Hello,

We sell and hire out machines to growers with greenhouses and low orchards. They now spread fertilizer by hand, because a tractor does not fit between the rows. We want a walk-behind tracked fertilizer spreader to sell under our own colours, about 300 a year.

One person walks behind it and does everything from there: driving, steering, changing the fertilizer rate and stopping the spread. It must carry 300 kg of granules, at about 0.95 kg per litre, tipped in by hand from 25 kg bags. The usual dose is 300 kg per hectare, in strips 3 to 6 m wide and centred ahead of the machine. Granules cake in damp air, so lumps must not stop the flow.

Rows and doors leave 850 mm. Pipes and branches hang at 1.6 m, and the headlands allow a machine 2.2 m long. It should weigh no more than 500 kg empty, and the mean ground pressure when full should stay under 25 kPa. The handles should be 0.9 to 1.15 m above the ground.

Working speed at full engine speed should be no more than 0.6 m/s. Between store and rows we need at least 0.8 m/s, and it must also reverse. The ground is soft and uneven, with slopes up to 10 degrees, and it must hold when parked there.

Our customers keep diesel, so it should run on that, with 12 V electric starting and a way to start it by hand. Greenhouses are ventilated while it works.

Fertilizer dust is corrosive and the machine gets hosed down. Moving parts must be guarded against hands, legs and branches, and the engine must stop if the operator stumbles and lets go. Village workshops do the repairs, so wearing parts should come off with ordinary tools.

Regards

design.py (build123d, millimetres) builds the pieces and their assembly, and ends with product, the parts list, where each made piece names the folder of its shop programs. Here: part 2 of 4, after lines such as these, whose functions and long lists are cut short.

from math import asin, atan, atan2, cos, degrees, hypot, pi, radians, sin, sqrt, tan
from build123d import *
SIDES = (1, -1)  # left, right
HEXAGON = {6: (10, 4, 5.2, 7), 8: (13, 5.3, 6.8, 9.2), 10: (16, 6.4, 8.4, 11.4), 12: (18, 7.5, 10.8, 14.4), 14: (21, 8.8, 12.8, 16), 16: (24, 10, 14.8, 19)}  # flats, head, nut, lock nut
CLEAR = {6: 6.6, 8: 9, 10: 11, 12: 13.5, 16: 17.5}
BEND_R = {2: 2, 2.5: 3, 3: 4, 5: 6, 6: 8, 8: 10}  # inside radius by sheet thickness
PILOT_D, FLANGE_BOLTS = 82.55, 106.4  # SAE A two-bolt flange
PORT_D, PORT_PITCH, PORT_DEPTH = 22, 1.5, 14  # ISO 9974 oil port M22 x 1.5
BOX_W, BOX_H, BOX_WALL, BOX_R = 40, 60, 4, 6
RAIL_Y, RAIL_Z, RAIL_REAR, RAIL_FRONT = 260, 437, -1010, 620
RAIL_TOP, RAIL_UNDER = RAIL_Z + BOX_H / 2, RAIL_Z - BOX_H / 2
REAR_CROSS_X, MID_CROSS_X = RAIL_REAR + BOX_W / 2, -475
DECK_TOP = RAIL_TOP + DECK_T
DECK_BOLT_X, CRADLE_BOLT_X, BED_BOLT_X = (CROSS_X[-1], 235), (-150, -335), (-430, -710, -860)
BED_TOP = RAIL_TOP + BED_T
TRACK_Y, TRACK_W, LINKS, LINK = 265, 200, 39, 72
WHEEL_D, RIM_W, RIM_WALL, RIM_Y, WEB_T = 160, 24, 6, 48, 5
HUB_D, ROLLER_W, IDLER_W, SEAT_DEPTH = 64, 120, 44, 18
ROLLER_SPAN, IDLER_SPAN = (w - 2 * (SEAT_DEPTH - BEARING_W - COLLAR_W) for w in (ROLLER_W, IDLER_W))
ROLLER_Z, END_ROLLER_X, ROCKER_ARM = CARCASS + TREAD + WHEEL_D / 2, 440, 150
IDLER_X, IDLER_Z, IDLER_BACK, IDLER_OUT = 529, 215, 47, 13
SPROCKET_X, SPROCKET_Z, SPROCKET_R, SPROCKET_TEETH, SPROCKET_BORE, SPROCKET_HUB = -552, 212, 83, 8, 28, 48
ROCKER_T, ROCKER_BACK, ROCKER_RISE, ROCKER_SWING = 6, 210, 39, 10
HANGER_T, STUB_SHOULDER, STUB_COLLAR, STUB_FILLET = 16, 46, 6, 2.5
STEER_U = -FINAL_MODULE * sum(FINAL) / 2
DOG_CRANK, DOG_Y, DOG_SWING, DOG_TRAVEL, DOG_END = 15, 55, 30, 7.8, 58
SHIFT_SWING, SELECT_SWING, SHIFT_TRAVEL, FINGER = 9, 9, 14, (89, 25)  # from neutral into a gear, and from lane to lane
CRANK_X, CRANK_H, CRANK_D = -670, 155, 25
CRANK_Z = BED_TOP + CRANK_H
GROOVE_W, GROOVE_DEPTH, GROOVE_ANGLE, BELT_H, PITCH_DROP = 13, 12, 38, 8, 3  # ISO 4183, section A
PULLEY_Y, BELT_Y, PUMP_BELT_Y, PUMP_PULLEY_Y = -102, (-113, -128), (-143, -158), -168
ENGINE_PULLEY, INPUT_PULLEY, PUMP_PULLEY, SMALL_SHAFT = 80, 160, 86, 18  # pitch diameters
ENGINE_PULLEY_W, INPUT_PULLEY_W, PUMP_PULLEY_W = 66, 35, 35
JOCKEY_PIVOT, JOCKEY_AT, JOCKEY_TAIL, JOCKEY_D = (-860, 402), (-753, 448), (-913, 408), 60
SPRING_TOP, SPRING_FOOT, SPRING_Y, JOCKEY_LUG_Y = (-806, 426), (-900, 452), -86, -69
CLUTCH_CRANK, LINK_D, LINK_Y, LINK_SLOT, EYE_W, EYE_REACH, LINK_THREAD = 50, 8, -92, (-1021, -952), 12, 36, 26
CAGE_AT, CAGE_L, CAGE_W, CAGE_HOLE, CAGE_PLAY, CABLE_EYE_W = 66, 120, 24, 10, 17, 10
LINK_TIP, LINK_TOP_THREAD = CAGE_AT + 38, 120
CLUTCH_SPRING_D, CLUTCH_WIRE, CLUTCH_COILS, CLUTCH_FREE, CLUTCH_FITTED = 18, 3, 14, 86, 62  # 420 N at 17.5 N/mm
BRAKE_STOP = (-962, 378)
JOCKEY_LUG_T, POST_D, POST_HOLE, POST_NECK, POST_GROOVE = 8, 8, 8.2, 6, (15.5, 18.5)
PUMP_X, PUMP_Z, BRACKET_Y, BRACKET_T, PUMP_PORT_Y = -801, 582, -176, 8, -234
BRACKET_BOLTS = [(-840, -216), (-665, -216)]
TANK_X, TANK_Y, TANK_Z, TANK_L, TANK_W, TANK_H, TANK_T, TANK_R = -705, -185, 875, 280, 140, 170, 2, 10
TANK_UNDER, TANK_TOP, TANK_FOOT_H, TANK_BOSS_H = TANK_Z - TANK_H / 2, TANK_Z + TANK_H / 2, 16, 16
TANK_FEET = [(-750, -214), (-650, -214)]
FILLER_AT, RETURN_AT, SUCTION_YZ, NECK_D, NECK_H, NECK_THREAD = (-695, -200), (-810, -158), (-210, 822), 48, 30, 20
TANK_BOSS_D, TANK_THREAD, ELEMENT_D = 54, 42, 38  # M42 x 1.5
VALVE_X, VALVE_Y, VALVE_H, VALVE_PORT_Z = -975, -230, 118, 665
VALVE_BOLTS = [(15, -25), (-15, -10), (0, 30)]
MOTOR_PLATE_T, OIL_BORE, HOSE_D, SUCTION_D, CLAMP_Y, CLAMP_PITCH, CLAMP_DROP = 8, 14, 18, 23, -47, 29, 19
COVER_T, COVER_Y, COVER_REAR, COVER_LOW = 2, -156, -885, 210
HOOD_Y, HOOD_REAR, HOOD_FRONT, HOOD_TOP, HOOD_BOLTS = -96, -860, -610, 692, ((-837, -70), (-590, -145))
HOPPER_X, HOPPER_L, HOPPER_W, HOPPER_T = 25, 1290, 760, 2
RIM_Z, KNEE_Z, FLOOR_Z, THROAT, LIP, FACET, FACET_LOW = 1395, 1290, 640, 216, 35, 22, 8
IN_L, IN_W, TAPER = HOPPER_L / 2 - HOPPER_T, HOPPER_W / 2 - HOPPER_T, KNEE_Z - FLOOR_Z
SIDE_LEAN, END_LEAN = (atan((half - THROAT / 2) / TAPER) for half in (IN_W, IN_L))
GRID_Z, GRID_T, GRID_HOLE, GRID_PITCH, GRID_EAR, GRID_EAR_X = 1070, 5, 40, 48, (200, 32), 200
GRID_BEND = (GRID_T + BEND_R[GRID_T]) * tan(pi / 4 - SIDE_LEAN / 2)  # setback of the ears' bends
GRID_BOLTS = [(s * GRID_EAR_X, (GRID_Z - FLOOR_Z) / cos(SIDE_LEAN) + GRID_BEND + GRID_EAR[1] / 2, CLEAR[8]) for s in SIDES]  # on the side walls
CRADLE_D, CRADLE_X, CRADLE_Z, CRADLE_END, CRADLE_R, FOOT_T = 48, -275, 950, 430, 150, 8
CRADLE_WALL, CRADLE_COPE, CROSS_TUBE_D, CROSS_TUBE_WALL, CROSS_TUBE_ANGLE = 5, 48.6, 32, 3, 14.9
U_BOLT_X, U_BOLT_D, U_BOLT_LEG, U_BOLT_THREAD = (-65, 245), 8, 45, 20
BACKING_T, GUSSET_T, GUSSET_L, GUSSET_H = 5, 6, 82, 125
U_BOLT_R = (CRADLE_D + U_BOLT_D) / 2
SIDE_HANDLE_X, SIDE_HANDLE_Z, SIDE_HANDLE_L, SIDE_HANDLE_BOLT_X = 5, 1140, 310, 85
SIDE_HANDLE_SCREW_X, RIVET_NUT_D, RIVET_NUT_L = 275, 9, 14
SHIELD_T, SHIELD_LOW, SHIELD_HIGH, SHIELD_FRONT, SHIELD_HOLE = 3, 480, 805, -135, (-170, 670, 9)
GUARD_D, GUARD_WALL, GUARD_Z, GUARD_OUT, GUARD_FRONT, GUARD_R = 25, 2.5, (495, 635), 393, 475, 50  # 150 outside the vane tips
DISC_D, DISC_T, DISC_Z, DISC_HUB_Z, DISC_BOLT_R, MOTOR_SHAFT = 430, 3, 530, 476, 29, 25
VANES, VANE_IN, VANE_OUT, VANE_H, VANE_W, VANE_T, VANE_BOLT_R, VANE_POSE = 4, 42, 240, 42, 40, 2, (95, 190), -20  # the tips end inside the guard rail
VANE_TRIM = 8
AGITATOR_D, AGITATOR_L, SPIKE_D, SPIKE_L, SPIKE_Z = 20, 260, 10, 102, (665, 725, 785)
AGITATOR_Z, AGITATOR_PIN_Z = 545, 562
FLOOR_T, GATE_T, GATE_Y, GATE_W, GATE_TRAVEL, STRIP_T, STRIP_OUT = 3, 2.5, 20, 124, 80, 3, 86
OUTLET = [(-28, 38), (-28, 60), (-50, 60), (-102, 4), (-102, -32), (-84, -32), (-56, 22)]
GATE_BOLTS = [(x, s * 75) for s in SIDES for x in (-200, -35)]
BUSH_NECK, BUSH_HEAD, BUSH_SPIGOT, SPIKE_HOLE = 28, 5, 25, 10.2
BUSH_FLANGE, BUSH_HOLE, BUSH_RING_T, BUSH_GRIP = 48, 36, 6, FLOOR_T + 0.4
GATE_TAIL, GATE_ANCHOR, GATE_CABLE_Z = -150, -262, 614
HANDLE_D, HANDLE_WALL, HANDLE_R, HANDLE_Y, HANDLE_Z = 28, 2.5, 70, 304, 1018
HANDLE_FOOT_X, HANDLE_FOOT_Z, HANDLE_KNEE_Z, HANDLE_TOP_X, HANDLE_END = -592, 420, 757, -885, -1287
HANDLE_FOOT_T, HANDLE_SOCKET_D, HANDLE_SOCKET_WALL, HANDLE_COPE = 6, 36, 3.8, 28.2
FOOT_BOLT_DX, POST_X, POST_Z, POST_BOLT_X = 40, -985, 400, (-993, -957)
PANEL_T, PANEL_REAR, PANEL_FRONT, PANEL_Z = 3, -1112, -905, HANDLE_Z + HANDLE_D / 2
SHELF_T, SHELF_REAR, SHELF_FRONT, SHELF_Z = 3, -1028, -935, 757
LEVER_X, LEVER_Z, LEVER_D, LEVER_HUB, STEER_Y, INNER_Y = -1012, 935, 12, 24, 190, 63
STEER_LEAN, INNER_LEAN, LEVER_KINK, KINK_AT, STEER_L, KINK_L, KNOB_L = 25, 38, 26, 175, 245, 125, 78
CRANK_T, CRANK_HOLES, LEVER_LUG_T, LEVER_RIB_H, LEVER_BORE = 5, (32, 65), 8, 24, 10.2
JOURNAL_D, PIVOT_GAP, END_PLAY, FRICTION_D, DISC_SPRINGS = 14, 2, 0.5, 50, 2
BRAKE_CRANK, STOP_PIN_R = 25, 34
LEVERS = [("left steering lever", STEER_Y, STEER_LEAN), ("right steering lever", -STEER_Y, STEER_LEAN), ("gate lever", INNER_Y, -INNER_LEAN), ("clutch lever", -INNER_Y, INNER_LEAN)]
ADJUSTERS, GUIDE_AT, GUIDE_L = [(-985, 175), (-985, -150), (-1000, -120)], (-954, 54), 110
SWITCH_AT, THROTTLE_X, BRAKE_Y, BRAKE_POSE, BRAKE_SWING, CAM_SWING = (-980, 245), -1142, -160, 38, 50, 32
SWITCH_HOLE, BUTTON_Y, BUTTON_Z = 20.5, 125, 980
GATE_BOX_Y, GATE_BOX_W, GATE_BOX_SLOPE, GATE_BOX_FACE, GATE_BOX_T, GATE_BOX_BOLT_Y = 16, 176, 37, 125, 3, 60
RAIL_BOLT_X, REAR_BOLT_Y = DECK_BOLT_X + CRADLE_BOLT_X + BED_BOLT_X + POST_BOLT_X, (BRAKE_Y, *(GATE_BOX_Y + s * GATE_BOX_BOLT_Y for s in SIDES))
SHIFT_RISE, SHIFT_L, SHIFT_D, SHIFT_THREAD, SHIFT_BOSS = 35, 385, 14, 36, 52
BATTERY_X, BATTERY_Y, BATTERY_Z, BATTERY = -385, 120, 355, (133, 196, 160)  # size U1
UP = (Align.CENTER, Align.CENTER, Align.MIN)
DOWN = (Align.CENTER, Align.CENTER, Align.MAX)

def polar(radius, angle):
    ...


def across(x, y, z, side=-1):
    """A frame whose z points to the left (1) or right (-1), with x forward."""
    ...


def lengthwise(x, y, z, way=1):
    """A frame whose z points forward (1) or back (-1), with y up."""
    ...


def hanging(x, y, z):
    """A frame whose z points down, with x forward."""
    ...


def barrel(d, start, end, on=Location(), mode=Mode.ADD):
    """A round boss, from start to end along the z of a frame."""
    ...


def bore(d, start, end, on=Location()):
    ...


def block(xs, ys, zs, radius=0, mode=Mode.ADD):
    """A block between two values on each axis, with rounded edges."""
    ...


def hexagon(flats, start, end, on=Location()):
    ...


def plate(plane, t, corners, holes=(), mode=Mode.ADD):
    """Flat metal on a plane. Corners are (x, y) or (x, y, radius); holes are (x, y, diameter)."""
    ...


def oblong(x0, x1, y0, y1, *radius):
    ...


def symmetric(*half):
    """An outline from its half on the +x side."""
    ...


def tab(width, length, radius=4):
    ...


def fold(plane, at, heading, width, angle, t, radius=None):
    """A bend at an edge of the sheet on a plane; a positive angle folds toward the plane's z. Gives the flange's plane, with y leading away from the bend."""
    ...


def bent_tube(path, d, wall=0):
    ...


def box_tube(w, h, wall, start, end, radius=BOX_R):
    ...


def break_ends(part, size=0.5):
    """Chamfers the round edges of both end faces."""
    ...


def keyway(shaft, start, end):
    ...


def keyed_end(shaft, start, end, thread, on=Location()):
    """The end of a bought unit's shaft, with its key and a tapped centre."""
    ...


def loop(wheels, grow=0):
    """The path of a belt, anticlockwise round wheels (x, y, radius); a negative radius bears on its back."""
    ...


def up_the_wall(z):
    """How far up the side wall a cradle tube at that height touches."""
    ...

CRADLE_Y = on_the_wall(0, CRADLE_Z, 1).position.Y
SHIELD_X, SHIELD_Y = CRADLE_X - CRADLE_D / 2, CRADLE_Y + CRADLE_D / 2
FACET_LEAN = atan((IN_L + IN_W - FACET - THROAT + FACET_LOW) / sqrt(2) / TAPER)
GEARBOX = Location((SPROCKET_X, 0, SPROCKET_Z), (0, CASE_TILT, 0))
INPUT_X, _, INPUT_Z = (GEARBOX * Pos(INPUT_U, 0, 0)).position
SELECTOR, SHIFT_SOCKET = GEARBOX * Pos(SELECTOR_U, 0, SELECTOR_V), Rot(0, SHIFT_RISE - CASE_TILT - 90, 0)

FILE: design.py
def make_recoil_starter():
    with BuildPart() as starter:
        with BuildSketch(Plane.XZ) as section:
            Polygon((0, 0), (128, 0), (128, 6), (120, 8), (108, 56), (52, 58), (50, 61), (0, 61), align=None)
            fillet(section.vertices().sort_by_distance((108, 56, 0))[0], 20)
        revolve(axis=Axis.Z)
        for z in (18, 31):
            with Locations((0, 0, z)), PolarLocations(118, 8):
                Box(22, 62, 6, mode=Mode.SUBTRACT)  # air slots
        for angle in (22, 112, 202, 292):
            hexagon(10, 6, 12, Pos(*polar(122, angle)))
        barrel(22, 95, 150, Rot(0, 0, -35) * lengthwise(0, 0, 30))  # rope guide and handle
        barrel(22, -42, 42, Rot(0, 0, -35) * across(155, 0, 31))
    return starter.part


def make_fuel_tank():
    with BuildPart() as tank:
        block((80, 215), (-85, 195), (187, 378), 36)
        plate(Plane.YZ.offset(118), 4, oblong(-89, 199, 187, 382, 38))  # seam
    return tank.part


def make_tank_stay():
    """Ties the top of the fuel tank to the cylinder head."""
    with BuildPart() as stay:
        plate(Plane.XZ.offset(-13), 26, [(72, 285), (75, 285), (75, 378, 27), (117, 378), (117, 381), (72, 381, 30)])
        hexagon(10, 381, 386, Pos(109, 0, 0))
    return stay.part


def make_cap(d=64, neck=0):
    with BuildPart() as cap:
        Cylinder(d / 2, 26, align=UP)
        fillet(cap.edges().sort_by(Axis.Z)[-1], 6)
        with PolarLocations(d / 2 + 3, 10):
            Cylinder(6, 60, mode=Mode.SUBTRACT)
        if neck:
            bore(neck, 0, 16)
    return cap.part


def make_air_cleaner():
    with BuildPart() as cleaner:
        block((-130, 66), (130, 222), (222, 366), 16)
        block((-134, 70), (196, 206), (218, 370), 4)  # lid seam
        block((-112, 48), (205, 236), (238, 348), 14)
        barrel(26, 236, 244, across(-32, 0, 293, 1))  # wing nut
        block((-56, -8), (240, 256), (290, 296), 2)
    return cleaner.part


def make_silencer():
    with BuildPart() as silencer:
        Cylinder(48, 200)
        fillet(silencer.edges().filter_by(GeomType.CIRCLE), 10)
        for z in (-60, -20, 20, 60):
            barrel(100, z - 4, z + 4)
        barrel(28, 95, 122, Pos(-23, 0))  # the tailpipe blows clear of the oil tank
        bore(24, 60, 122, Pos(-23, 0))
        block((10, 35), (20, 82), (-45, 5))  # flange to the head
    return silencer.part


def make_decompressor():
    with BuildPart() as lever:
        block((-60, 5), (-30, -22), (345, 362), 3)
        block((-12, 5), (-30, -22), (345, 392), 3)
    return lever.part


# ---------------------------------------------------------------- belt drives


def v_section(top, depth, narrower=0):
    """The V of a groove or belt, as (radius, across), from the radius of its wide side."""
    wide = GROOVE_W / 2 - narrower
    narrow = wide - depth * tan(radians(GROOVE_ANGLE / 2))
    return [(top - depth, -narrow), (top, -wide), (top, wide), (top - depth, narrow)]


def pulley(pitch_d, width, grooves, shaft):
    with BuildPart() as wheel:
        Cylinder(pitch_d / 2 + PITCH_DROP, width, align=UP)
        Hole(shaft / 2)
        break_ends(wheel)
        with BuildSketch(Plane.XZ):
            with Locations(*[(0, z) for z in grooves]):
                Polygon(*v_section(pitch_d / 2 + PITCH_DROP, GROOVE_DEPTH), align=None)
        revolve(axis=Axis.Z, mode=Mode.SUBTRACT)
        keyway(shaft, 0, width)
    return wheel.part


def make_engine_pulley():
    return pulley(ENGINE_PULLEY, ENGINE_PULLEY_W, [PULLEY_Y - y for y in BELT_Y + PUMP_BELT_Y], CRANK_D)


def make_input_pulley():
    return pulley(INPUT_PULLEY, INPUT_PULLEY_W, [PULLEY_Y - y for y in BELT_Y], SMALL_SHAFT)


def make_pump_pulley():
    return pulley(PUMP_PULLEY, PUMP_PULLEY_W, [y - PUMP_PULLEY_Y for y in PUMP_BELT_Y], SMALL_SHAFT)


def v_belt(wheels):
    path, runs = loop(wheels)
    start, end = runs[0]
    with BuildPart() as belt:
        with BuildSketch(Plane(start, x_dir=(end - start).cross(Vector(0, 0, 1)), z_dir=end - start)):
            Polygon(*v_section(PITCH_DROP, BELT_H, 0.02), align=None)
        sweep(path=path)
    return belt.part


def make_travel_belt():
    return v_belt([(INPUT_X, INPUT_Z, INPUT_PULLEY / 2), (CRANK_X, CRANK_Z, ENGINE_PULLEY / 2), (*JOCKEY_AT, -JOCKEY_D / 2 - PITCH_DROP)])


def make_pump_belt():
    return v_belt([(PUMP_X, PUMP_Z, PUMP_PULLEY / 2), (CRANK_X, CRANK_Z, ENGINE_PULLEY / 2)])


def from_jockey_pivot(point):
    return point[0] - JOCKEY_PIVOT[0], point[1] - JOCKEY_PIVOT[1]


def make_jockey_arm():
    roller, tail = from_jockey_pivot(JOCKEY_AT), from_jockey_pivot(JOCKEY_TAIL)
    with BuildPart() as arm:
        with BuildSketch():
            for end in (roller, tail):
                make_face(loop([(0, 0, 19), (*end, 13)])[0].edges())
        extrude(amount=CRANK_T, dir=(0, 0, 1))
        for at, d in (((0, 0), LEVER_HUB + 0.2), (roller, 10.5), (tail, LINK_D + 0.4), (from_jockey_pivot(SPRING_TOP), POST_HOLE)):
            bore(d, 0, CRANK_T, Pos(*at))
    return arm.part


def make_jockey_lug():
    """Also the stop for the brake cable's sheath."""
    back, under = from_jockey_pivot((REAR_CROSS_X + BOX_W / 2, RAIL_UNDER))
    with BuildPart() as lug:
        plate(Plane.XY, JOCKEY_LUG_T, [(back, under), (back - 10, under), (back - 10, -40, 8), (back + 24, -40, 8), (back + 40, -18, 10), (18, -18, 16), (18, 20, 16), (-24, 64, 10), (back + 20, 64, 10), (back, 58)],
              [(0, 0, 10.5), (*from_jockey_pivot(SPRING_FOOT), POST_HOLE), (*from_jockey_pivot(BRAKE_STOP), CLEAR[8]), (*from_jockey_pivot(JOCKEY_TAIL), 22)])  # the last hole lets a socket reach the tail bolt
    return lug.part


def make_jockey_sleeve():
    with BuildPart() as inner:
        barrel(17, 0, 37)
        barrel(26, 10, 27)
        Hole(5.1)
    return inner.part


def make_jockey_roller():
    with BuildPart() as roller:
        barrel(JOCKEY_D, 2.5, 34.5)
        Hole(9)
        bore(26.06, 9.95, 27.05)
    return roller.part


CLUTCH_PIN = (LEVER_X, LEVER_Z + CLUTCH_CRANK)  # engaged, the crank stands 10 degrees past its dead centre
LINK_L = hypot(CLUTCH_PIN[0] - JOCKEY_TAIL[0], CLUTCH_PIN[1] - JOCKEY_TAIL[1])


def link_path():
    return Wire([Line((0, 0, EYE_REACH - 1.5 * LINK_D), (0, 0, LINK_L - LINK_TIP))])


def make_clutch_rod():
    path = link_path()
    with BuildPart() as rod:
        bent_tube(path, LINK_D)  # M8 at both ends: the nut on the spring sets the belts' tension
    return rod.part


def make_spring_cage():
    """A slice of box tube. It pulls the clutch rod through the spring, which follows the belts as they bed in."""
    with BuildPart() as cage:
        box_tube(BOX_W, CAGE_L, BOX_WALL, -CAGE_W / 2, CAGE_W / 2)
        with Locations(Rot(90, 0, 0)):
            Hole(CAGE_HOLE / 2)
    return cage.part


def make_clutch_spring():
    return make_ring(CLUTCH_SPRING_D, CLUTCH_SPRING_D - 2 * CLUTCH_WIRE, CLUTCH_FITTED)


def make_rod_end():
    """ISO 12240-4, series K."""
    with BuildPart() as eye:
        barrel(24, -4.5, 4.5, across(0, 0, 0))
        barrel(12, -EYE_W / 2, EYE_W / 2, across(0, 0, 0))
        barrel(11.5, 10, EYE_REACH)
        bore(LINK_D + 0.1, -EYE_W, EYE_W, across(0, 0, 0))
        bore(LINK_D, EYE_REACH - 17, EYE_REACH)
    return eye.part


def make_belt_cover():
    """Hangs under the engine bed, outside and behind the gearbox pulley; it lies in XY as seen from the right."""
    bend = COVER_T + BEND_R[COVER_T]
    top, front = RAIL_TOP - bend, BRACKET_BOLTS[1][0] + 20
    middle, width = (COVER_REAR + front) / 2, front - COVER_REAR
    with BuildPart() as cover:
        plate(Plane.XY, COVER_T, [(COVER_REAR, COVER_LOW), (-690, COVER_LOW, 40), (-690, 340, 20), (front, 400, 20), (front, top), (COVER_REAR, top)])
        plate(fold(Plane.XY, (middle, top), 90, width, 90, COVER_T), COVER_T, tab(width, 68), [(x - middle, COVER_Y - y - bend, CLEAR[10]) for x, y in BRACKET_BOLTS])
        plate(fold(Plane.XY, (COVER_REAR, COVER_LOW + 80), 180, 160, -90, COVER_T), COVER_T, tab(160, 50))
    return cover.part


def make_belt_hood():
    """Stands on the engine bed over both upper pulleys, and the pump bracket shuts its open side; it lies in XY as seen from the right."""
    bend = COVER_T + BEND_R[COVER_T]
    low, high, rear, front, depth = BED_TOP + bend, HOOD_TOP - bend, HOOD_REAR + bend, HOOD_FRONT - bend, HOOD_Y - BRACKET_Y - bend - 2
    (leg_x, leg_y), (toe_x, toe_y) = HOOD_BOLTS
    leg, arch, slot = 2 * leg_x - rear, BED_TOP + 45, 45
    with BuildPart() as hood:
        plate(Plane.XY, COVER_T,
              [(HOOD_REAR, low + bend), (rear, low + bend), (rear, low), (leg, low), (leg, arch, 8), (CRANK_X - slot, arch, 8),  # room for the jockey arm
               (CRANK_X - slot, CRANK_Z + 40, 36), (CRANK_X + slot, CRANK_Z + 40, 36), (CRANK_X + slot, low),  # it drops over the crankshaft
               (HOOD_FRONT, low), (HOOD_FRONT, high), (front, high), (front, HOOD_TOP), (rear, HOOD_TOP), (rear, high), (HOOD_REAR, high)])
        for edge, heading, width in (((HOOD_REAR, (low + bend + high) / 2), 180, high - low - bend), (((rear + front) / 2, HOOD_TOP), 90, front - rear), ((HOOD_FRONT, (low + high) / 2), 0, high - low)):
            wall = fold(Plane.XY, edge, heading, width, 90, COVER_T)
            plate(wall, COVER_T, tab(width, depth))
        plate(fold(wall, (width / 2, HOOD_Y - bend - toe_y), 0, 36, -90, COVER_T), COVER_T, tab(36, 28), [(0, toe_x - HOOD_FRONT - bend - BEND_R[COVER_T], CLEAR[6] + 0.4)])
        plate(fold(Plane.XY, (leg_x, low), -90, leg - rear, -90, COVER_T), COVER_T, tab(leg - rear, 38), [(0, leg_y - HOOD_Y - BEND_R[COVER_T], CLEAR[6] + 0.4)])
    return hood.part


def make_spring_post():
    with BuildPart() as post:
        barrel(POST_D, 0, 26)
        barrel(POST_D, *POST_GROOVE, mode=Mode.SUBTRACT)
        barrel(POST_NECK, *POST_GROOVE)  # groove for the hook
    return post.part


# ---------------------------------------------------------------- hydraulics


def make_pump_bracket():
    """Upright in XY as seen from the right; its foot stands on the engine bed and its head carries the oil tank."""
    bend = BRACKET_T + BEND_R[BRACKET_T]
    low, high = BED_TOP + bend - PUMP_Z, TANK_UNDER - TANK_FOOT_H - bend - PUMP_Z
    foot, head = (sum(x for x, _ in bolts) / 2 - PUMP_X for bolts in (BRACKET_BOLTS, TANK_FEET))
    front, top = HOOD_FRONT + 6 - PUMP_X, HOOD_TOP + 6 - PUMP_Z
    with BuildPart() as bracket:
        plate(Plane.XY, BRACKET_T, [(foot - 112, low), (foot + 112, low), (foot + 112, low + 30), (front, low + 30, 10), (front, top, 20), (head + 70, high - 30), (head + 70, high), (head - 70, high), (head - 70, top, 20), (foot - 112, top, 10)],
              [(0, 0, PILOT_D + 0.45), (CRANK_X - PUMP_X, CRANK_Z - PUMP_Z, 50), *((0, s * FLANGE_BOLTS / 2, CLEAR[10]) for s in SIDES)])
        plate(fold(Plane.XY, (foot, low), -90, 224, 90, BRACKET_T), BRACKET_T, tab(224, 48, 8), [(foot + PUMP_X - x, BRACKET_Y - y - bend, CLEAR[10]) for x, y in BRACKET_BOLTS])
        plate(fold(Plane.XY, (head, high), 90, 140, 90, BRACKET_T), BRACKET_T, tab(140, 48, 8), [(x - PUMP_X - head, BRACKET_Y - y - bend, CLEAR[8]) for x, y in TANK_FEET])
    return bracket.part


def sae_flange(t, bolt):
    with BuildSketch() as flange:
        make_face(loop([(0, -FLANGE_BOLTS / 2, 13), (0.01, 0, 48), (0, FLANGE_BOLTS / 2, 13), (-0.01, 0, 48)])[0].edges())
        with GridLocations(0, FLANGE_BOLTS, 1, 2):
            Circle(CLEAR[bolt] / 2, mode=Mode.SUBTRACT)
    extrude(flange.sketch, t, dir=(0, 0, 1))
    barrel(PILOT_D, -5, 0)


PUMP_FACE = BRACKET_Y - BRACKET_T
PUMP_PORTS = [lengthwise(way * 56, 0, PUMP_FACE - PUMP_PORT_Y, way) for way in SIDES]  # inlet, outlet
MOTOR_PORTS = [lengthwise(-56, s * 20, 85, -1) for s in SIDES]
VALVE_PORTS = [*(lengthwise(40, y, VALVE_PORT_Z - SHELF_Z) for y in (32, 0, -32)), hanging(-10, 0, -VALVE_H)]  # A, B, P, T


def make_pump():
    with BuildPart() as pump:
        sae_flange(16, 10)
        plate(Plane.XY.offset(16), 64, oblong(-56, 56, -40, 40, 26))
        barrel(122, 80, 100)
        fillet(pump.edges().sort_by(Axis.Z)[-1], 8)
        for angle in (45, 135, 225, 315):
            hexagon(14, 100, 106, Pos(*polar(40, angle)))
        bore(25.1, -5, 60)
        for port in PUMP_PORTS:
            bore(PORT_D, -PORT_DEPTH - 2, 0, port)
    return pump.part


def make_pump_shaft():
    seat = PUMP_PULLEY_Y - PUMP_FACE
    with BuildPart() as shaft:
        barrel(25, -59.9, seat)
        keyed_end(SMALL_SHAFT, seat, seat + PUMP_PULLEY_W - 1, 8)
    return shaft.part


def make_disc_motor():
    with BuildPart() as motor:
        sae_flange(18, 12)
        barrel(80, 18, 110)
        block((-56, 0), (-40, 40), (62, 108), 4)
        barrel(92, 110, 142)
        for angle in range(0, 360, 60):
            hexagon(13, 142, 148, Pos(*polar(34, angle)))
        bore(32.1, -5, 55)
        for port in MOTOR_PORTS:
            bore(PORT_D, -PORT_DEPTH - 2, 0, port)
    return motor.part


MOTOR_Z = RAIL_TOP - MOTOR_PLATE_T


def make_motor_shaft():
    with BuildPart() as shaft:
        barrel(32, MOTOR_Z - DISC_HUB_Z - 54.9, 0)
        keyed_end(MOTOR_SHAFT, 0, 46, 8)
    return shaft.part


def make_valve():
    with BuildPart() as valve:
        block((-40, 40), (-50, 50), (-VALVE_H, 0), 4)
        hexagon(24, 50, 78, across(0, 0, -70, 1))  # relief valve
        block((-66, -38), (2, 16), (-92, -64), 3)  # lever bracket
        bore(8.1, 0, 20, across(-54, 0, -78, 1))
        for x, y in VALVE_BOLTS:
            bore(8, -20, 0, Pos(x, y, 0))
        for port in VALVE_PORTS:
            bore(PORT_D, -PORT_DEPTH - 2, 0, port)
    return valve.part


def make_valve_lever():
    with BuildPart() as lever:
        barrel(8, 0, 17, across(0, 0, 0, 1))
        barrel(14, -2, 1.9, across(0, 0, 0, 1))
        barrel(22, 16.1, 30, across(0, 0, 0, 1))
        barrel(9, 0, 170, Pos(0, 23, 0) * Rot(0, -80, 0))
        barrel(17, 165, 220, Pos(0, 23, 0) * Rot(0, -80, 0))
    return lever.part


FITTING_L, ELBOW_RISE = 62, 24


def make_hose_end():
    with BuildPart() as fitting:
        barrel(PORT_D, -12, 0)
        hexagon(26, 0, 9)
        barrel(18, 9, 30)
        hexagon(24, 13, 27)
        barrel(23, 30, FITTING_L)
        bore(OIL_BORE, -12, FITTING_L)
    return fitting.part


def make_hose_elbow():
    outlet = lengthwise(0, 0, ELBOW_RISE)
    with BuildPart() as fitting:
        barrel(PORT_D, -12, 0)
        hexagon(26, 0, 9)
        block((-11, 13), (-11, 11), (8, ELBOW_RISE + 11), 3)
        hexagon(22, 13, 27, outlet)
        barrel(23, 27, FITTING_L, outlet)
        bore(OIL_BORE + 1, -12, ELBOW_RISE + 7.5)
        bore(OIL_BORE, 0, FITTING_L, outlet)
    return fitting.part


def make_hose_clamp():
    with BuildPart() as clamp:
        block((-14, 14), (-30, 30), (-5, 0))
        block((-14, 14), (-27, 27), (-CLAMP_DROP - 14, -5))
        hexagon(13, -CLAMP_DROP - 19, -CLAMP_DROP - 14)
        for side in SIDES:
            bore(HOSE_D, -15, 15, lengthwise(0, side * CLAMP_PITCH / 2, -CLAMP_DROP))
    return clamp.part


def filter_core(length):
    """The plug that screws into a tank boss, and the pierced core of its element."""
    barrel(TANK_THREAD, -12, 0)
    hexagon(50, 0, 10)
    barrel(32, 10, 18)
    bore(19, 2 - length, 18)
    bore(PORT_D, 18 - PORT_DEPTH, 18)
    for z in range(12 - length, -25, 14):
        bore(8, -ELEMENT_D, ELEMENT_D, across(0, 0, z))


def make_strainer(length=110):
    with BuildPart() as strainer:
        barrel(ELEMENT_D, -length, -12)
        filter_core(length)
    return strainer.part


def make_return_filter(length=150):
    with BuildPart() as element:
        with BuildSketch(Plane.XY.offset(-length)):
            Polygon(*[polar(ELEMENT_D / 2 - 7 * (k % 2), 7.5 * k) for k in range(48)], align=None)  # pleats
        extrude(amount=length - 12)
        filter_core(length)
    return element.part


def make_tank_shell():
    """The outer side and both ends, about the tank's centre."""
    half, face = TANK_L / 2 - TANK_T - TANK_R, Plane.XZ.offset(TANK_W / 2 - TANK_T)
    reach = TANK_W - TANK_T - TANK_R
    port = (TANK_Z - SUCTION_YZ[1], SUCTION_YZ[0] - TANK_Y + reach - TANK_W / 2, TANK_THREAD + 1)
    with BuildPart() as shell:
        plate(face, TANK_T, oblong(-half, half, -TANK_H / 2, TANK_H / 2))
        for way in SIDES:
            plate(fold(face, (way * half, 0), 90 - way * 90, TANK_H, -90, TANK_T, TANK_R), TANK_T, tab(TANK_H, reach, TANK_R + TANK_T), [port] if way > 0 else [])
    return shell.part


def make_tank_wrap():
    """The inner side, top and bottom, about the tank's centre."""
    half, face = TANK_H / 2 - TANK_T - TANK_R, Plane.XZ.offset(-TANK_W / 2)
    length, start = TANK_L - 2 * TANK_T, TANK_Y + TANK_W / 2 - TANK_T - TANK_R
    with BuildPart() as wrap:
        plate(face, TANK_T, oblong(-length / 2, length / 2, -half, half))
        for way, (x, y), d in ((1, FILLER_AT, 40), (-1, RETURN_AT, TANK_THREAD + 1)):
            plate(fold(face, (0, way * half), way * 90, length, 90, TANK_T, TANK_R), TANK_T, tab(length, TANK_W - 2 * TANK_T - TANK_R, TANK_R), [(way * (x - TANK_X), start - y, d)])
    return wrap.part


def sleeve(outside, inside, length, edge=0.5):
    with BuildPart() as ring:
        Cylinder(outside / 2, length, align=UP)
        Hole(inside / 2)
        if edge:
            break_ends(ring, edge)
    return ring.part


def make_filler_neck():
    return sleeve(NECK_D, 40, NECK_H)  # M48 x 1.5


def make_port_boss(hole=TANK_THREAD):
    return sleeve(TANK_BOSS_D, hole, TANK_BOSS_H)


def make_tank_foot():
    (rear, y), (front, _) = TANK_FEET
    with BuildPart() as foot:
        plate(Plane.XY, TANK_FOOT_H, oblong(rear - 18, front + 18, y - 26, y + 26, 8), [(*hole, 8) for hole in TANK_FEET])  # M8
    return foot.part


# ---------------------------------------------------------------- hopper, cradle and disc


def hopper_wall(half, lean, holes=()):
    """A slope from the throat up, the upright band and the inward lip; the inner face of the slope lies on XY."""
    t, radius = HOPPER_T, BEND_R[HOPPER_T]
    setback, edge = radius * tan(lean / 2), half - FACET
    knee = TAPER / cos(lean) - setback
    band = RIM_Z - KNEE_Z - t - radius - setback
    with BuildPart() as wall:
        plate(Plane.XY, t, symmetric((THROAT / 2 - FACET_LOW, t * tan(lean)), (edge - 0.5, knee - 0.5), (edge - 0.5, knee)), holes)
        upright = fold(Plane.XY, (0, knee), 90, 2 * edge - 1, -degrees(lean), t)
        plate(upright, t, tab(2 * edge - 1, band, 0))
        lip = fold(upright, (0, band), 90, 2 * edge - 1, -90, t)
        plate(lip, t, symmetric((edge - 0.5, 0), (half - FACET / 2 - 1.2, FACET / 2 - radius + 1), (half - LIP + t - 0.2, LIP - t - radius)))
    return wall.part


def u_bolt_holes(x, z, side):
    return [(side * (HOPPER_X - x), up_the_wall(z) + leg * U_BOLT_R, CLEAR[8]) for leg in SIDES]


def make_hopper_left():
    handle = [*u_bolt_holes(SIDE_HANDLE_BOLT_X, SIDE_HANDLE_Z, 1), (HOPPER_X - SIDE_HANDLE_SCREW_X, up_the_wall(SIDE_HANDLE_Z), CLEAR[6])]
    return hopper_wall(IN_L, SIDE_LEAN, [hole for x in U_BOLT_X for hole in u_bolt_holes(x, CRADLE_Z, 1)] + handle + GRID_BOLTS)


def make_hopper_right():
    return hopper_wall(IN_L, SIDE_LEAN, [hole for x in U_BOLT_X for hole in u_bolt_holes(x, CRADLE_Z, -1)] + GRID_BOLTS)


def make_hopper_end():
    return hopper_wall(IN_W, END_LEAN)


def make_hopper_grid():
    """Keeps hands from the agitator. Its ears lie on the side walls, between the nuts of the side handle and the ends."""
    rise, (width, length) = GRID_Z - FLOOR_Z, GRID_EAR
    half, edge = THROAT / 2 + rise * tan(END_LEAN) - 4, THROAT / 2 + rise * tan(SIDE_LEAN) - GRID_BEND
    with BuildPart() as grid:
        plate(Plane.XY, GRID_T, oblong(-half, half, -edge, edge, 25))
        with BuildSketch():
            with GridLocations(GRID_PITCH, GRID_PITCH, 18, 11):
                Rectangle(GRID_HOLE, GRID_HOLE)
        extrude(amount=GRID_T, mode=Mode.SUBTRACT)
        for way in SIDES:
            for x in (-GRID_EAR_X, GRID_EAR_X):
                plate(fold(Plane.XY, (x, way * edge), way * 90, width, 90 - degrees(SIDE_LEAN), GRID_T), GRID_T, tab(width, length), [(0, length / 2, CLEAR[8])])
    return grid.part


def hopper_corner(hand):
    t = HOPPER_T
    setback = BEND_R[t] * tan(FACET_LEAN / 2)
    slope = TAPER / cos(FACET_LEAN)
    skew, low, high = hand * (IN_W - IN_L) / sqrt(2), FACET_LOW / sqrt(2), FACET / sqrt(2)
    start, knee = t * tan(FACET_LEAN), slope - setback
    with BuildPart() as corner:
        plate(Plane.XY, t, [(skew * start / slope - low, start), (skew * start / slope + low, start), (skew + high, knee), (skew - high, knee)])
        plate(fold(Plane.XY, (skew, knee), 90, 2 * high, -degrees(FACET_LEAN), t), t, tab(2 * high, RIM_Z - KNEE_Z - setback, 0))
    return corner.part


def make_hopper_corner_a():
    return hopper_corner(1)


def make_hopper_corner_b():
    return hopper_corner(-1)


def corner_place(dx, dy):
    out = (THROAT - FACET_LOW) / 2
    return Location(Plane((HOPPER_X + dx * out, dy * out, FLOOR_Z), x_dir=(-dy, dx, 0), z_dir=(dx, dy, -sqrt(2) * tan(FACET_LEAN))))


def make_hopper_floor():
    """The disc turns anticlockwise from above. The outlet follows the line of feed points that it throws straight ahead, so the fan stays centred at every opening."""
    edge = THROAT / 2 + 8
    tail = [(GATE_ANCHOR, 20), (GATE_ANCHOR + 14, 20), (-215, STRIP_OUT, 8), (-edge, STRIP_OUT, 4)]
    with BuildPart() as floor:
        plate(Plane.XY, FLOOR_T, [*((x, GATE_Y - y, *r) for x, y, *r in tail), *oblong(-edge, edge, -edge, edge, 4), *((x, GATE_Y + y, *r) for x, y, *r in reversed(tail))],
              [(0, 0, BUSH_HOLE), *((x, GATE_Y + y, CLEAR[6]) for x, y in GATE_BOLTS)])
        plate(Plane.XY, FLOOR_T, [(x, y, 4) for x, y in OUTLET], mode=Mode.SUBTRACT)  # it opens at its narrow end
        plate(fold(Plane.XY, (GATE_ANCHOR, GATE_Y), 180, 40, -90, FLOOR_T), FLOOR_T, tab(40, 32), [(0, FLOOR_Z - FLOOR_T - BEND_R[FLOOR_T] - GATE_CABLE_Z, CLEAR[8])])
    return floor.part


def make_gate():
    half = GATE_W / 2
    side = [(GATE_TAIL, 15), (GATE_TAIL + 12, 15), (-120, half, 6), (-75, half), (-75, half + 10), (-55, half + 10), (-55, half)]  # the ear runs between two stops
    front = [(-32, -half, 3), (-32, 6, 3), (-24, 14, 3), (-24, half, 3)]  # set back beside the floor bush
    with BuildPart() as gate:
        plate(Plane.XY, GATE_T, [*((x, -y, *r) for x, y, *r in side), *front, *reversed(side)])
        plate(fold(Plane.XY, (GATE_TAIL, 0), 180, 30, -90, GATE_T), GATE_T, tab(30, 28), [(0, FLOOR_Z - FLOOR_T - STRIP_T - BEND_R[GATE_T] - GATE_CABLE_Z, 5)])
    return gate.part


def make_gate_guide():
    inner = GATE_W / 2 + 0.3
    with BuildPart() as guide:
        plate(Plane.XY.offset(-STRIP_T / 2), STRIP_T, [(-212, inner), (-75 - GATE_TRAVEL, inner), (-75 - GATE_TRAVEL, inner + 10), (-55, inner + 10), (-55, inner), (-20, inner), (-20, STRIP_OUT, 4), (-212, STRIP_OUT, 4)], [(x, y, CLEAR[6]) for x, y in GATE_BOLTS[:2]])
    return guide.part


def make_gate_keeper():
    with BuildPart() as keeper:
        plate(Plane.XY.offset(-STRIP_T / 2), STRIP_T, oblong(-212, -20, GATE_W / 2 - 8, STRIP_OUT, 4), [(x, y, CLEAR[6]) for x, y in GATE_BOLTS[:2]])
    return keeper.part


def make_floor_bush():
    """A seal and no bearing: it rides on the agitator rod, and floats 4 each way in the floor as the cradle gives."""
    with BuildPart() as bush:
        barrel(BUSH_NECK, -BUSH_GRIP, 0)
        barrel(BUSH_SPIGOT + 0.09, -BUSH_GRIP - BUSH_RING_T, -BUSH_GRIP)  # the ring is pressed on, up to the neck
        barrel(BUSH_FLANGE, 0, BUSH_HEAD)
        Hole(AGITATOR_D / 2 + 0.25)
        break_ends(bush)
    return bush.part


def make_bush_ring():
    with BuildPart() as ring:
        barrel(BUSH_FLANGE, 0, BUSH_RING_T)
        Hole(BUSH_SPIGOT / 2)
        chamfer(ring.edges().group_by(Axis.Z)[-1], 0.5)
    return ring.part


def cradle_path():
    height = CRADLE_Z - DECK_TOP - FOOT_T
    return FilletPolyline((0, 0, 0), (0, 0, height), (CRADLE_END - CRADLE_X, 0, height), radius=CRADLE_R).wire()


def make_cradle_tube():
    path = cradle_path()
    with BuildPart() as tube:
        bent_tube(path, CRADLE_D, CRADLE_WALL)
    return tube.part


def make_cross_tube():
    with BuildPart() as tube:
        Cylinder(CROSS_TUBE_D / 2, 2 * CRADLE_Y - 36)
        Hole(CROSS_TUBE_D / 2 - CROSS_TUBE_WALL)
        for end in SIDES:
            bore(CRADLE_COPE, -30, 30, across(0, 0, end * CRADLE_Y))  # coped to the cradle tubes
    return tube.part


def make_cradle_foot():
    with BuildPart() as foot:
        plate(Plane.XY, FOOT_T, oblong(CRADLE_BOLT_X[1] - CRADLE_X - 15, CRADLE_BOLT_X[0] - CRADLE_X + 18, -34, 34, 8), [(0, 0, 12), *((x - CRADLE_X, 0, 12) for x in CRADLE_BOLT_X)])
    return foot.part


def make_cradle_gusset():
    with BuildPart() as gusset:
        plate(Plane.XY.offset(-GUSSET_T / 2), GUSSET_T, [(0, 8), (8, 0), (GUSSET_L, 0), (GUSSET_L, 12), (12, GUSSET_H), (0, GUSSET_H)])
    return gusset.part


def make_shield():
    half, height = SHIELD_Y - BEND_R[SHIELD_T], SHIELD_HIGH - SHIELD_LOW
    with BuildPart() as shield:
        plate(Plane.XY, SHIELD_T, oblong(-half, half, 0, height), [(-y, z - SHIELD_LOW, d) for y, z, d in ((GATE_Y, GATE_CABLE_Z, 20), SHIELD_HOLE)])
        for way in SIDES:
            plate(fold(Plane.XY, (way * half, height / 2), 90 - way * 90, height, -90, SHIELD_T), SHIELD_T, tab(height, SHIELD_FRONT - SHIELD_X - BEND_R[SHIELD_T]))
    return shield.part


def guard_path():
    root, y, reach = SHIELD_Y + SHIELD_T, GUARD_OUT - GUARD_D / 2, GUARD_FRONT - CRADLE_X  # it stands on the shield's sides, where the cradle tubes back them
    return FilletPolyline((0, -root, 0), (0, -y, 0), (reach, -y, 0), (reach, y, 0), (0, y, 0), (0, root, 0), radius=GUARD_R).wire()


def make_guard_rail():
    path = guard_path()
    with BuildPart() as rail:
        bent_tube(path, GUARD_D, GUARD_WALL)
    return rail.part


def make_side_handle():
    with BuildPart() as handle:
        Cylinder(CRADLE_D / 2, SIDE_HANDLE_L, align=UP)
        Hole(CRADLE_D / 2 - CRADLE_WALL)
        bore(RIVET_NUT_D, 0, CRADLE_D, across(0, 0, SIDE_HANDLE_SCREW_X - SIDE_HANDLE_X, 1))
    return handle.part


def make_tube_plug(d=CRADLE_D, wall=CRADLE_WALL):
    with BuildPart() as plug:
        barrel(d, 0, 6)
        fillet(plug.edges().sort_by(Axis.Z)[-1], 4)
        barrel(d - 2 * wall + 0.04, -14, 0)
        bore(d - 4 * wall, -14, 0)
    return plug.part


def u_bolt_path():
    with BuildLine() as path:
        Line((0, -U_BOLT_R, -U_BOLT_LEG), (0, -U_BOLT_R, 0))
        ThreePointArc((0, -U_BOLT_R, 0), (0, 0, U_BOLT_R), (0, U_BOLT_R, 0))
        Line((0, U_BOLT_R, 0), (0, U_BOLT_R, -U_BOLT_LEG))
    return path.wire()


def make_u_bolt():
    path = u_bolt_path()
    with BuildPart() as bolt:
        bent_tube(path, U_BOLT_D)
    return bolt.part


def make_backing_plate():
    with BuildPart() as backing:
        plate(Plane.XY, BACKING_T, oblong(-25, 25, -42, 42, 8), [(0, leg * U_BOLT_R, CLEAR[U_BOLT_D]) for leg in SIDES])
    return backing.part


def disc_bolt_holes(d):
    with PolarLocations(DISC_BOLT_R, 4, 45):
        Hole(d / 2)

def make_disc():
    with BuildPart() as disc:
        Cylinder(DISC_D / 2, DISC_T, align=UP)
        Hole(CLEAR[8] / 2)
        disc_bolt_holes(CLEAR[8])
        for radius in VANE_BOLT_R:
            with PolarLocations(radius, VANES):
                Hole(CLEAR[8] / 2)
        with PolarLocations(VANE_BOLT_R[0], VANES), Locations(*[polar(VANE_BOLT_R[1] - VANE_BOLT_R[0], s * VANE_TRIM) for s in SIDES]):
            Hole(CLEAR[8] / 2)  # to trim the fan: vanes set forward throw further left
    return disc.part


def make_vane():
    """A channel that opens the way the disc turns."""
    bend, length, middle = VANE_T + BEND_R[VANE_T], VANE_OUT - VANE_IN, (VANE_IN + VANE_OUT) / 2
    back = 12 - VANE_W + bend
    with BuildPart() as vane:
        plate(Plane.XY, VANE_T, [(VANE_IN, back), (VANE_OUT, back), (VANE_OUT, 12, 4), (VANE_IN, 12, 4)], [(r, 0, CLEAR[8]) for r in VANE_BOLT_R])
        web = fold(Plane.XY, (middle, back), -90, length, 90, VANE_T)
        plate(web, VANE_T, tab(length, VANE_H - 2 * bend, 0))
        plate(fold(web, (0, VANE_H - 2 * bend), 90, length, 90, VANE_T), VANE_T, tab(length, 10, 3))
    return vane.part


def make_disc_hub():
    height = DISC_Z - DISC_HUB_Z
    with BuildPart() as hub:
        barrel(44, 0, height)
        barrel(78, height - 12, height)
        Hole(MOTOR_SHAFT / 2)
        break_ends(hub)
        keyway(MOTOR_SHAFT, 0, height)
        disc_bolt_holes(8)  # M8
    return hub.part


def make_agitator_socket():
    with BuildPart() as socket:
        barrel(78, 0, 5)
        barrel(34, 5, 42)
        Hole(AGITATOR_D / 2 + 0.1)
        break_ends(socket)
        disc_bolt_holes(CLEAR[8])
        bore(CLEAR[6], -20, 20, across(0, 0, AGITATOR_PIN_Z - DISC_Z - DISC_T))
    return socket.part


SPIKES = [Rot(0, 0, 60 * k) * across(0, 0, z - AGITATOR_Z) for k, z in enumerate(SPIKE_Z)]


def make_agitator_rod():
    with BuildPart() as rod:
        barrel(AGITATOR_D, 0, AGITATOR_L)
        bore(CLEAR[6], -20, 20, across(0, 0, AGITATOR_PIN_Z - AGITATOR_Z))
        for spike in SPIKES:
            bore(SPIKE_HOLE, -20, 20, spike)
    return rod.part


def make_agitator_spike():
    with BuildPart() as spike:
        Cylinder(SPIKE_D / 2, SPIKE_L)
    return spike.part


# ---------------------------------------------------------------- handlebar and controls


def handle_path():
    corners = [(HANDLE_FOOT_X, HANDLE_FOOT_Z), (HANDLE_FOOT_X, HANDLE_KNEE_Z), (HANDLE_TOP_X, HANDLE_Z), (HANDLE_END, HANDLE_Z)]
    return FilletPolyline(*[(x - HANDLE_FOOT_X, 0, z - HANDLE_FOOT_Z) for x, z in corners], radius=HANDLE_R).wire()


def make_handle_tube():
    path = handle_path()
    with BuildPart() as tube:
        bent_tube(path, HANDLE_D, HANDLE_WALL)
    return tube.part


def make_handle_post():
    with BuildPart() as post:
        barrel(HANDLE_D, 0, HANDLE_Z - POST_Z - 8)
        Hole(HANDLE_D / 2 - HANDLE_WALL)
        bore(HANDLE_COPE, -30, 30, across(0, 0, HANDLE_Z - POST_Z))  # coped to the handle tube
    return post.part


def make_handle_socket():
    return sleeve(HANDLE_SOCKET_D, HANDLE_SOCKET_D - 2 * HANDLE_SOCKET_WALL, 92, edge=0)


def make_handle_foot():
    with BuildPart() as foot:
        plate(Plane.XY.offset(-HANDLE_FOOT_T / 2), HANDLE_FOOT_T, symmetric((58, -32, 8), (58, 22, 12), (24, 72, 8)), [(s * FOOT_BOLT_DX, 0, 12) for s in SIDES])
    return foot.part


def make_post_bracket():
    """An angle over the rail's end, about the middle of its two bolts."""
    t = HANDLE_FOOT_T
    edge, pitch = HANDLE_Y - HANDLE_D / 2 - t - BEND_R[t] - RAIL_Y, POST_BOLT_X[1] - POST_BOLT_X[0]
    with BuildPart() as bracket:
        plate(Plane.XY, t, symmetric((36, -22, 6), (36, edge)), [(s * pitch / 2, 0, CLEAR[10]) for s in SIDES])
        plate(fold(Plane.XY, (0, edge), 90, 72, -90, t), t, tab(72, 56, 6))
    return bracket.part


def make_control_panel():
    width, rise = 2 * HANDLE_Y - HANDLE_D - 4, PANEL_Z + PANEL_T - LEVER_Z
    with BuildPart() as panel:
        with BuildSketch():
            with Locations(((PANEL_REAR + PANEL_FRONT) / 2 - LEVER_X, 0)):
                Rectangle(PANEL_FRONT - PANEL_REAR, width)
                RectangleRounded(PANEL_FRONT - PANEL_REAR - 8, 2 * HANDLE_Y + 4, 3)
            for _, y, lean in LEVERS:
                with Locations((0, y)):  # the slot's ends stop the lever
                    SlotOverall(2 * (rise * tan(radians(abs(lean))) + LEVER_D / 2 / cos(radians(lean))) + 0.2, LEVER_D + 2, mode=Mode.SUBTRACT)
        extrude(amount=PANEL_T)
        for x, heading in ((PANEL_FRONT, 0), (PANEL_REAR, 180)):
            plate(fold(Plane.XY, (x - LEVER_X, 0), heading, width, -90, PANEL_T), PANEL_T, tab(width, 24))
    return panel.part


def make_shelf():
    half, notches = HANDLE_Y, [(POST_X, s * HANDLE_Y, HANDLE_COPE) for s in SIDES]  # its ends are welded half round the posts
    holes = [*((x, y, CLEAR[8]) for x, y in (*ADJUSTERS, GUIDE_AT)), *((VALVE_X + x, VALVE_Y + y, CLEAR[8]) for x, y in VALVE_BOLTS), (*SWITCH_AT, SWITCH_HOLE)]
    with BuildPart() as shelf:
        plate(Plane.XY, SHELF_T, oblong(SHELF_REAR - POST_X, SHELF_FRONT - POST_X, -half, half), [(x - POST_X, y, d) for x, y, d in holes + notches])
        plate(Plane.XY, SHELF_T, oblong(*(x - POST_X for x in LINK_SLOT), LINK_Y - 10, LINK_Y + 10, 4), mode=Mode.SUBTRACT)
        for x, heading in ((SHELF_FRONT, 0), (SHELF_REAR, 180)):
            plate(fold(Plane.XY, (x - POST_X, 0), heading, 2 * half, -90, SHELF_T), SHELF_T, tab(2 * half, 24))
    return shelf.part


def make_button_plate():
    with BuildPart() as tag:
        plate(Plane.XY, PANEL_T, oblong(-26, 26, -26, PANEL_Z - 8 - BUTTON_Z, 5), [(0, 0, SWITCH_HOLE)])
    return tag.part


def make_lever_lug():
    """Its root is a rib, stitch welded under the panel and to both of its flanges."""
    top, relief = PANEL_Z - LEVER_Z, BEND_R[PANEL_T] + 1
    rear, front, under = PANEL_REAR - BEND_R[PANEL_T] - LEVER_X + 0.5, PANEL_FRONT + BEND_R[PANEL_T] - LEVER_X - 0.5, top - LEVER_RIB_H
    rib = [(front, under), (front, top - relief), (front - relief, top), (rear + relief, top), (rear, top - relief), (rear, under)]
    with BuildPart() as lug:
        plate(Plane.XY, LEVER_LUG_T, [*symmetric((-33, under, 30), (-26, -27, 24)), *rib], [(0, 0, 10.3)])
    return lug.part


def make_lever_hub():
    return sleeve(LEVER_HUB, JOURNAL_D, LEVER_HUB)


def make_pivot_sleeve():
    """The bolt clamps this solid, and the greased hub turns on it."""
    with BuildPart() as journal:
        barrel(20, 0, PIVOT_GAP)
        barrel(JOURNAL_D - 0.2, PIVOT_GAP, PIVOT_GAP + LEVER_HUB + END_PLAY)
        Hole(LEVER_BORE / 2)
        break_ends(journal, 0.3)
    return journal.part


def make_friction_hub():
    with BuildPart() as hub:
        barrel(FRICTION_D, 0, 5)
        barrel(LEVER_HUB, 5, LEVER_HUB)
        Hole(LEVER_BORE / 2)
        break_ends(hub)
    return hub.part


def make_link_spacer():
    return sleeve(16, LINK_D + 0.5, -INNER_Y - LEVER_HUB / 2 - LINK_Y - EYE_W / 2)


def make_lever_crank(holes=CRANK_HOLES, d=6):
    with BuildPart() as crank:
        with BuildSketch():
            make_face(loop([(0, 0, 18), (holes[-1], 0, d / 2 + 6)])[0].edges())
        extrude(amount=CRANK_T, dir=(0, 0, 1))
        Hole(LEVER_HUB / 2 + 0.1)
        with Locations(*[(x, 0) for x in holes]):
            Hole(d / 2)
    return crank.part


def make_clutch_crank():
    return make_lever_crank([CLUTCH_CRANK], LINK_D + 0.4)


def make_brake_crank():
    """The ends of its slot meet the stop pin at off and at full on."""
    off = 90 + BRAKE_POSE
    with BuildPart() as crank:
        with BuildSketch():
            make_face(loop([(0, 0, 18), (BRAKE_CRANK, 0, 9), *((*polar(STOP_PIN_R, off - share * BRAKE_SWING), 12) for share in (1, 0.5, 0))])[0].edges())
            with BuildLine(mode=Mode.PRIVATE) as arc:
                CenterArc((0, 0), STOP_PIN_R, off - BRAKE_SWING + 0.7, BRAKE_SWING - 1.4)
            SlotArc(arc.edge(), POST_D + 1, mode=Mode.SUBTRACT)
        extrude(amount=CRANK_T, dir=(0, 0, 1))
        Hole(LEVER_HUB / 2 + 0.1)
        with Locations((BRAKE_CRANK, 0)):
            Hole(3)
    return crank.part


def make_stop_pin():
    with BuildPart() as pin:
        barrel(POST_D, 0, PIVOT_GAP + LEVER_HUB + 2)
    return pin.part


def lever_rod(start, end):
    with BuildPart() as rod:
        barrel(LEVER_D, start, end)
    return rod.part


def make_steering_lever():
    return lever_rod(LEVER_HUB / 2, STEER_L)


def make_brake_lever():
    return lever_rod(LEVER_HUB / 2, 120)


def shift_path():
    return Wire([Line((0, 0, SHIFT_BOSS - 18), (0, 0, SHIFT_L))])


def make_shift_lever():
    path = shift_path()
    with BuildPart() as lever:
        bent_tube(path, SHIFT_D)  # M14 at both ends
    return lever.part


def cranked_path():
    rise, lean = polar(KINK_L, LEVER_KINK)
    return FilletPolyline((0, 0, LEVER_HUB / 2), (0, 0, KINK_AT), (-lean, 0, KINK_AT + rise), radius=30).wire()


def make_cranked_lever():
    path = cranked_path()
    with BuildPart() as lever:
        bent_tube(path, LEVER_D)
    return lever.part


GATE_BOX_KNEE = RAIL_REAR - 20


def make_shift_gate():
    """Its tongue lies on the rear member; the slotted face slopes back, between two cheeks."""
    t, width = GATE_BOX_T, GATE_BOX_W - 2 * (GATE_BOX_T + BEND_R[GATE_BOX_T])
    knee = GATE_BOX_KNEE - REAR_CROSS_X
    with BuildPart() as gate:
        plate(Plane.XY, t, [(knee, -width / 2), (18, -width / 2, 6), (18, width / 2, 6), (knee, width / 2)], [(0, s * GATE_BOX_BOLT_Y, CLEAR[10]) for s in SIDES])
        face = fold(Plane.XY, (knee, 0), 180, width, -GATE_BOX_SLOPE, t)
        plate(face, t, tab(width, GATE_BOX_FACE, 0))

        def crossing(shift, lane):
            lever = Plane(Pos(-REAR_CROSS_X, -GATE_BOX_Y, -RAIL_TOP) * SELECTOR * Rot(0, 0, -shift * SHIFT_SWING) * Rot(0, lane * SELECT_SWING, 0) * SHIFT_SOCKET)
            return face.to_local_coords(face.intersect(Axis(lever.origin, lever.z_dir)))

        with BuildSketch(face):
            for start, end in (((0, 0), (2, 0)), ((0, 1), (2, 1)), ((1, 0.2), (1, 0.8))):  # low to reverse, middle to high, and neutral between the lanes
                run = crossing(*end) - crossing(*start)
                with Locations(tuple(crossing(*start) + run / 2)[:2]):
                    SlotCenterToCenter(run.length, SHIFT_D + 5, rotation=degrees(atan2(run.Y, run.X)))
        extrude(amount=t, mode=Mode.SUBTRACT)
        plate(fold(face, (0, GATE_BOX_FACE), 90, width, GATE_BOX_SLOPE - 90, t), t, tab(width, 48))
        half, drop = GATE_BOX_FACE / 2 - 6, polar(1, 90 - GATE_BOX_SLOPE)
        for way in SIDES:
            cheek = fold(face, (way * width / 2, GATE_BOX_FACE / 2), 90 - way * 90, 2 * half, -90, t)
            deep = 48 + 2 * half * sin(radians(GATE_BOX_SLOPE))
            plate(cheek, t, [(way * half, 0), (way * (half - deep * drop[0]), deep * drop[1], 4), (-way * (half + 48 * drop[0]), 48 * drop[1], 4), (-way * half, 0)])
    return gate.part


def make_handle_grip():
    with BuildPart() as grip:
        barrel(36, -120, 5)
        barrel(41, -7, 5)
        fillet(grip.edges().sort_by(Axis.Z)[-1], 3)
        barrel(41, -120, -114)
        for z in range(-96, -20, 20):
            barrel(36, z - 3, z + 3, Pos(0, -3, 0))  # finger ribs
        bore(HANDLE_D - 0.8, -120, 0)
    return grip.part


def make_lever_grip():
    with BuildPart() as grip:
        with Locations((0, 0, 5)):
            Cone(10.5, 13, KNOB_L, align=DOWN)
        fillet(grip.edges().filter_by(GeomType.CIRCLE), 3)
        bore(LEVER_D - 0.4, -KNOB_L, 0)
    return grip.part


def make_shift_knob():
    with BuildPart() as knob:
        with Locations((0, 0, 10)):
            Cone(11, 21, 72, align=DOWN)
        fillet(knob.edges().filter_by(GeomType.CIRCLE).sort_by(Axis.Z)[-1], 14)
        bore(SHIFT_D + 0.5, -70, -18)
        bore(SHIFT_D, -18, 1)
    return knob.part


def make_throttle_body():
    with BuildPart() as body:
        barrel(40, -11, 11, lengthwise(0, 0, 0))
        barrel(38, 10, 32, across(0, 0, 0))
        block((-8, 8), (-6, 6), (15, 30), 2)  # clamp ears
        bore(HANDLE_D, -30, 30, lengthwise(0, 0, 0))
        barrel(8, 32, 41, across(0, 0, 0))
        barrel(16, 40.1, 43, across(0, 0, 0))
    return body.part


def make_throttle_lever():
    with BuildPart() as lever:
        barrel(34, 32, 40, across(0, 0, 0))
        block((-6, 6), (-40, -33), (-58, -10), 2)
        block((-9, 9), (-48, -33), (-66, -46), 4)
        bore(8.1, 30, 42, across(0, 0, 0))
    return lever.part


def make_cable_adjuster():
    with BuildPart() as adjuster:
        barrel(8, -22, 8)
        hexagon(13, 0, 4)  # its own lock nut
        hexagon(11, 8, 16)
        Hole(2.5)
    return adjuster.part


def make_cable_guide():
    """The end of a push-pull cable: crimped on the sheath and clamped to a wall, with a swivelling sleeve for the core's 5 mm end rod."""
    with BuildPart() as guide:
        barrel(8, -14, 0)
        hexagon(13, 0, 6)
        barrel(9, 6, GUIDE_L)
        Hole(2.6)
    return guide.part


def make_key_switch():
    with BuildPart() as switch:
        barrel(34, 0, 12)
        fillet(switch.edges().sort_by(Axis.Z)[-1], 4)
        barrel(20, -42, 0)
        block((-11, 11), (-2, 2), (11, 34), 1.5)
    return switch.part


def make_stop_button():
    with BuildPart() as button:
        barrel(34, 14, 24)
        fillet(button.edges().sort_by(Axis.Z)[-1], 7)
        barrel(28, 0, 8)
        barrel(20, -36, 14)
    return button.part


def make_battery():
    w, length, h = BATTERY
    with BuildPart() as battery:
        block((-w / 2, w / 2), (-length / 2, length / 2), (0, h), 5)
        for side in SIDES:
            barrel(16, h, h + 16, Pos(-42, side * 70, 0))
    return battery.part


def make_fuse_holder():
    with BuildPart() as holder:
        block((-14, 14), (-34, 14), (0, 22), 3)
        bore(16, 0, 14)
    return holder.part


def make_grommet():
    with BuildPart() as grommet:
        barrel(20, 0, SHIELD_T)
        barrel(26, -2, 0)
        barrel(26, SHIELD_T, SHIELD_T + 2)
        Hole(5)
    return grommet.part


# ---------------------------------------------------------------- standard parts


def make_bolt(d, length):
    with BuildPart() as bolt:
        barrel(d, -length, 0)
        chamfer(bolt.edges().sort_by(Axis.Z)[0], 0.6)
        hexagon(HEXAGON[d][0], 0, HEXAGON[d][1])
    return bolt.part


def make_nut(d, lock=True, height=None, flats=None):
    with BuildPart() as nut:
        hexagon(flats or HEXAGON[d][0], 0, height or HEXAGON[d][2])
        if lock:
            barrel(HEXAGON[d][0] - 2, 0, HEXAGON[d][3])
        Hole(d / 2)
    return nut.part


def make_ring(outside, inside, length):
    return sleeve(outside, inside, length, edge=0)


# ---------------------------------------------------------------- places

ROLLERS = [(x, s * TRACK_Y, ROLLER_Z, ROLLER_W) for s in SIDES for x in (-END_ROLLER_X, -ROCKER_ARM, ROCKER_ARM, END_ROLLER_X)]
IDLERS = [(IDLER_X, s * TRACK_Y, IDLER_Z, IDLER_W) for s in SIDES]
RIMS = [across(x, y + e * RIM_Y, z) for x, y, z, _ in ROLLERS for e in SIDES] + [across(x, y, z) for x, y, z, _ in IDLERS]
BEARINGS = [across(x, y + e * (w / 2 - SEAT_DEPTH), z, e) for x, y, z, w in ROLLERS + IDLERS for e in SIDES]
STUBS = [across(-e * END_ROLLER_X, s * (TRACK_Y - ROLLER_SPAN / 2), ROLLER_Z, s) for s in SIDES for e in SIDES]
SLEEVES = [*((f"Side rail-{k}", x, s * RAIL_Y) for k, s in enumerate(SIDES, 1) for x in RAIL_BOLT_X), ("Front member-1", DECK_BOLT_X[0], 0), *(("Rear member-1", REAR_CROSS_X, y) for y in REAR_BOLT_Y)]
HANGER_Y = TRACK_Y - ROLLER_SPAN / 2 - STUB_COLLAR - HANGER_T / 2
ROCKER_OUT = ROLLER_SPAN / 2 + ROCKER_T
AXLE_ENDS = [stub * Pos(0, 0, ROLLER_SPAN) for stub in STUBS] + [across(SPROCKET_X, s * (TRACK_Y + SPROCKET_HUB / 2), SPROCKET_Z, s) for s in SIDES]
AXLE_ENDS += [stub * hanging(0, 0, -STUB_COLLAR - HANGER_T) for stub in STUBS]
ENGINE = Pos(CRANK_X, 0, CRANK_Z)
PULLEY_ENDS = [across(INPUT_X, PULLEY_Y - INPUT_PULLEY_W, INPUT_Z), across(CRANK_X, PULLEY_Y - ENGINE_PULLEY_W, CRANK_Z), across(PUMP_X, PUMP_PULLEY_Y + PUMP_PULLEY_W, PUMP_Z, 1)]
STEERING_FORKS = [GEARBOX * Pos(STEER_U + DOG_CRANK, s * DOG_Y, 0) * Rot(0, 0, s * DOG_SWING / 2) for s in SIDES]
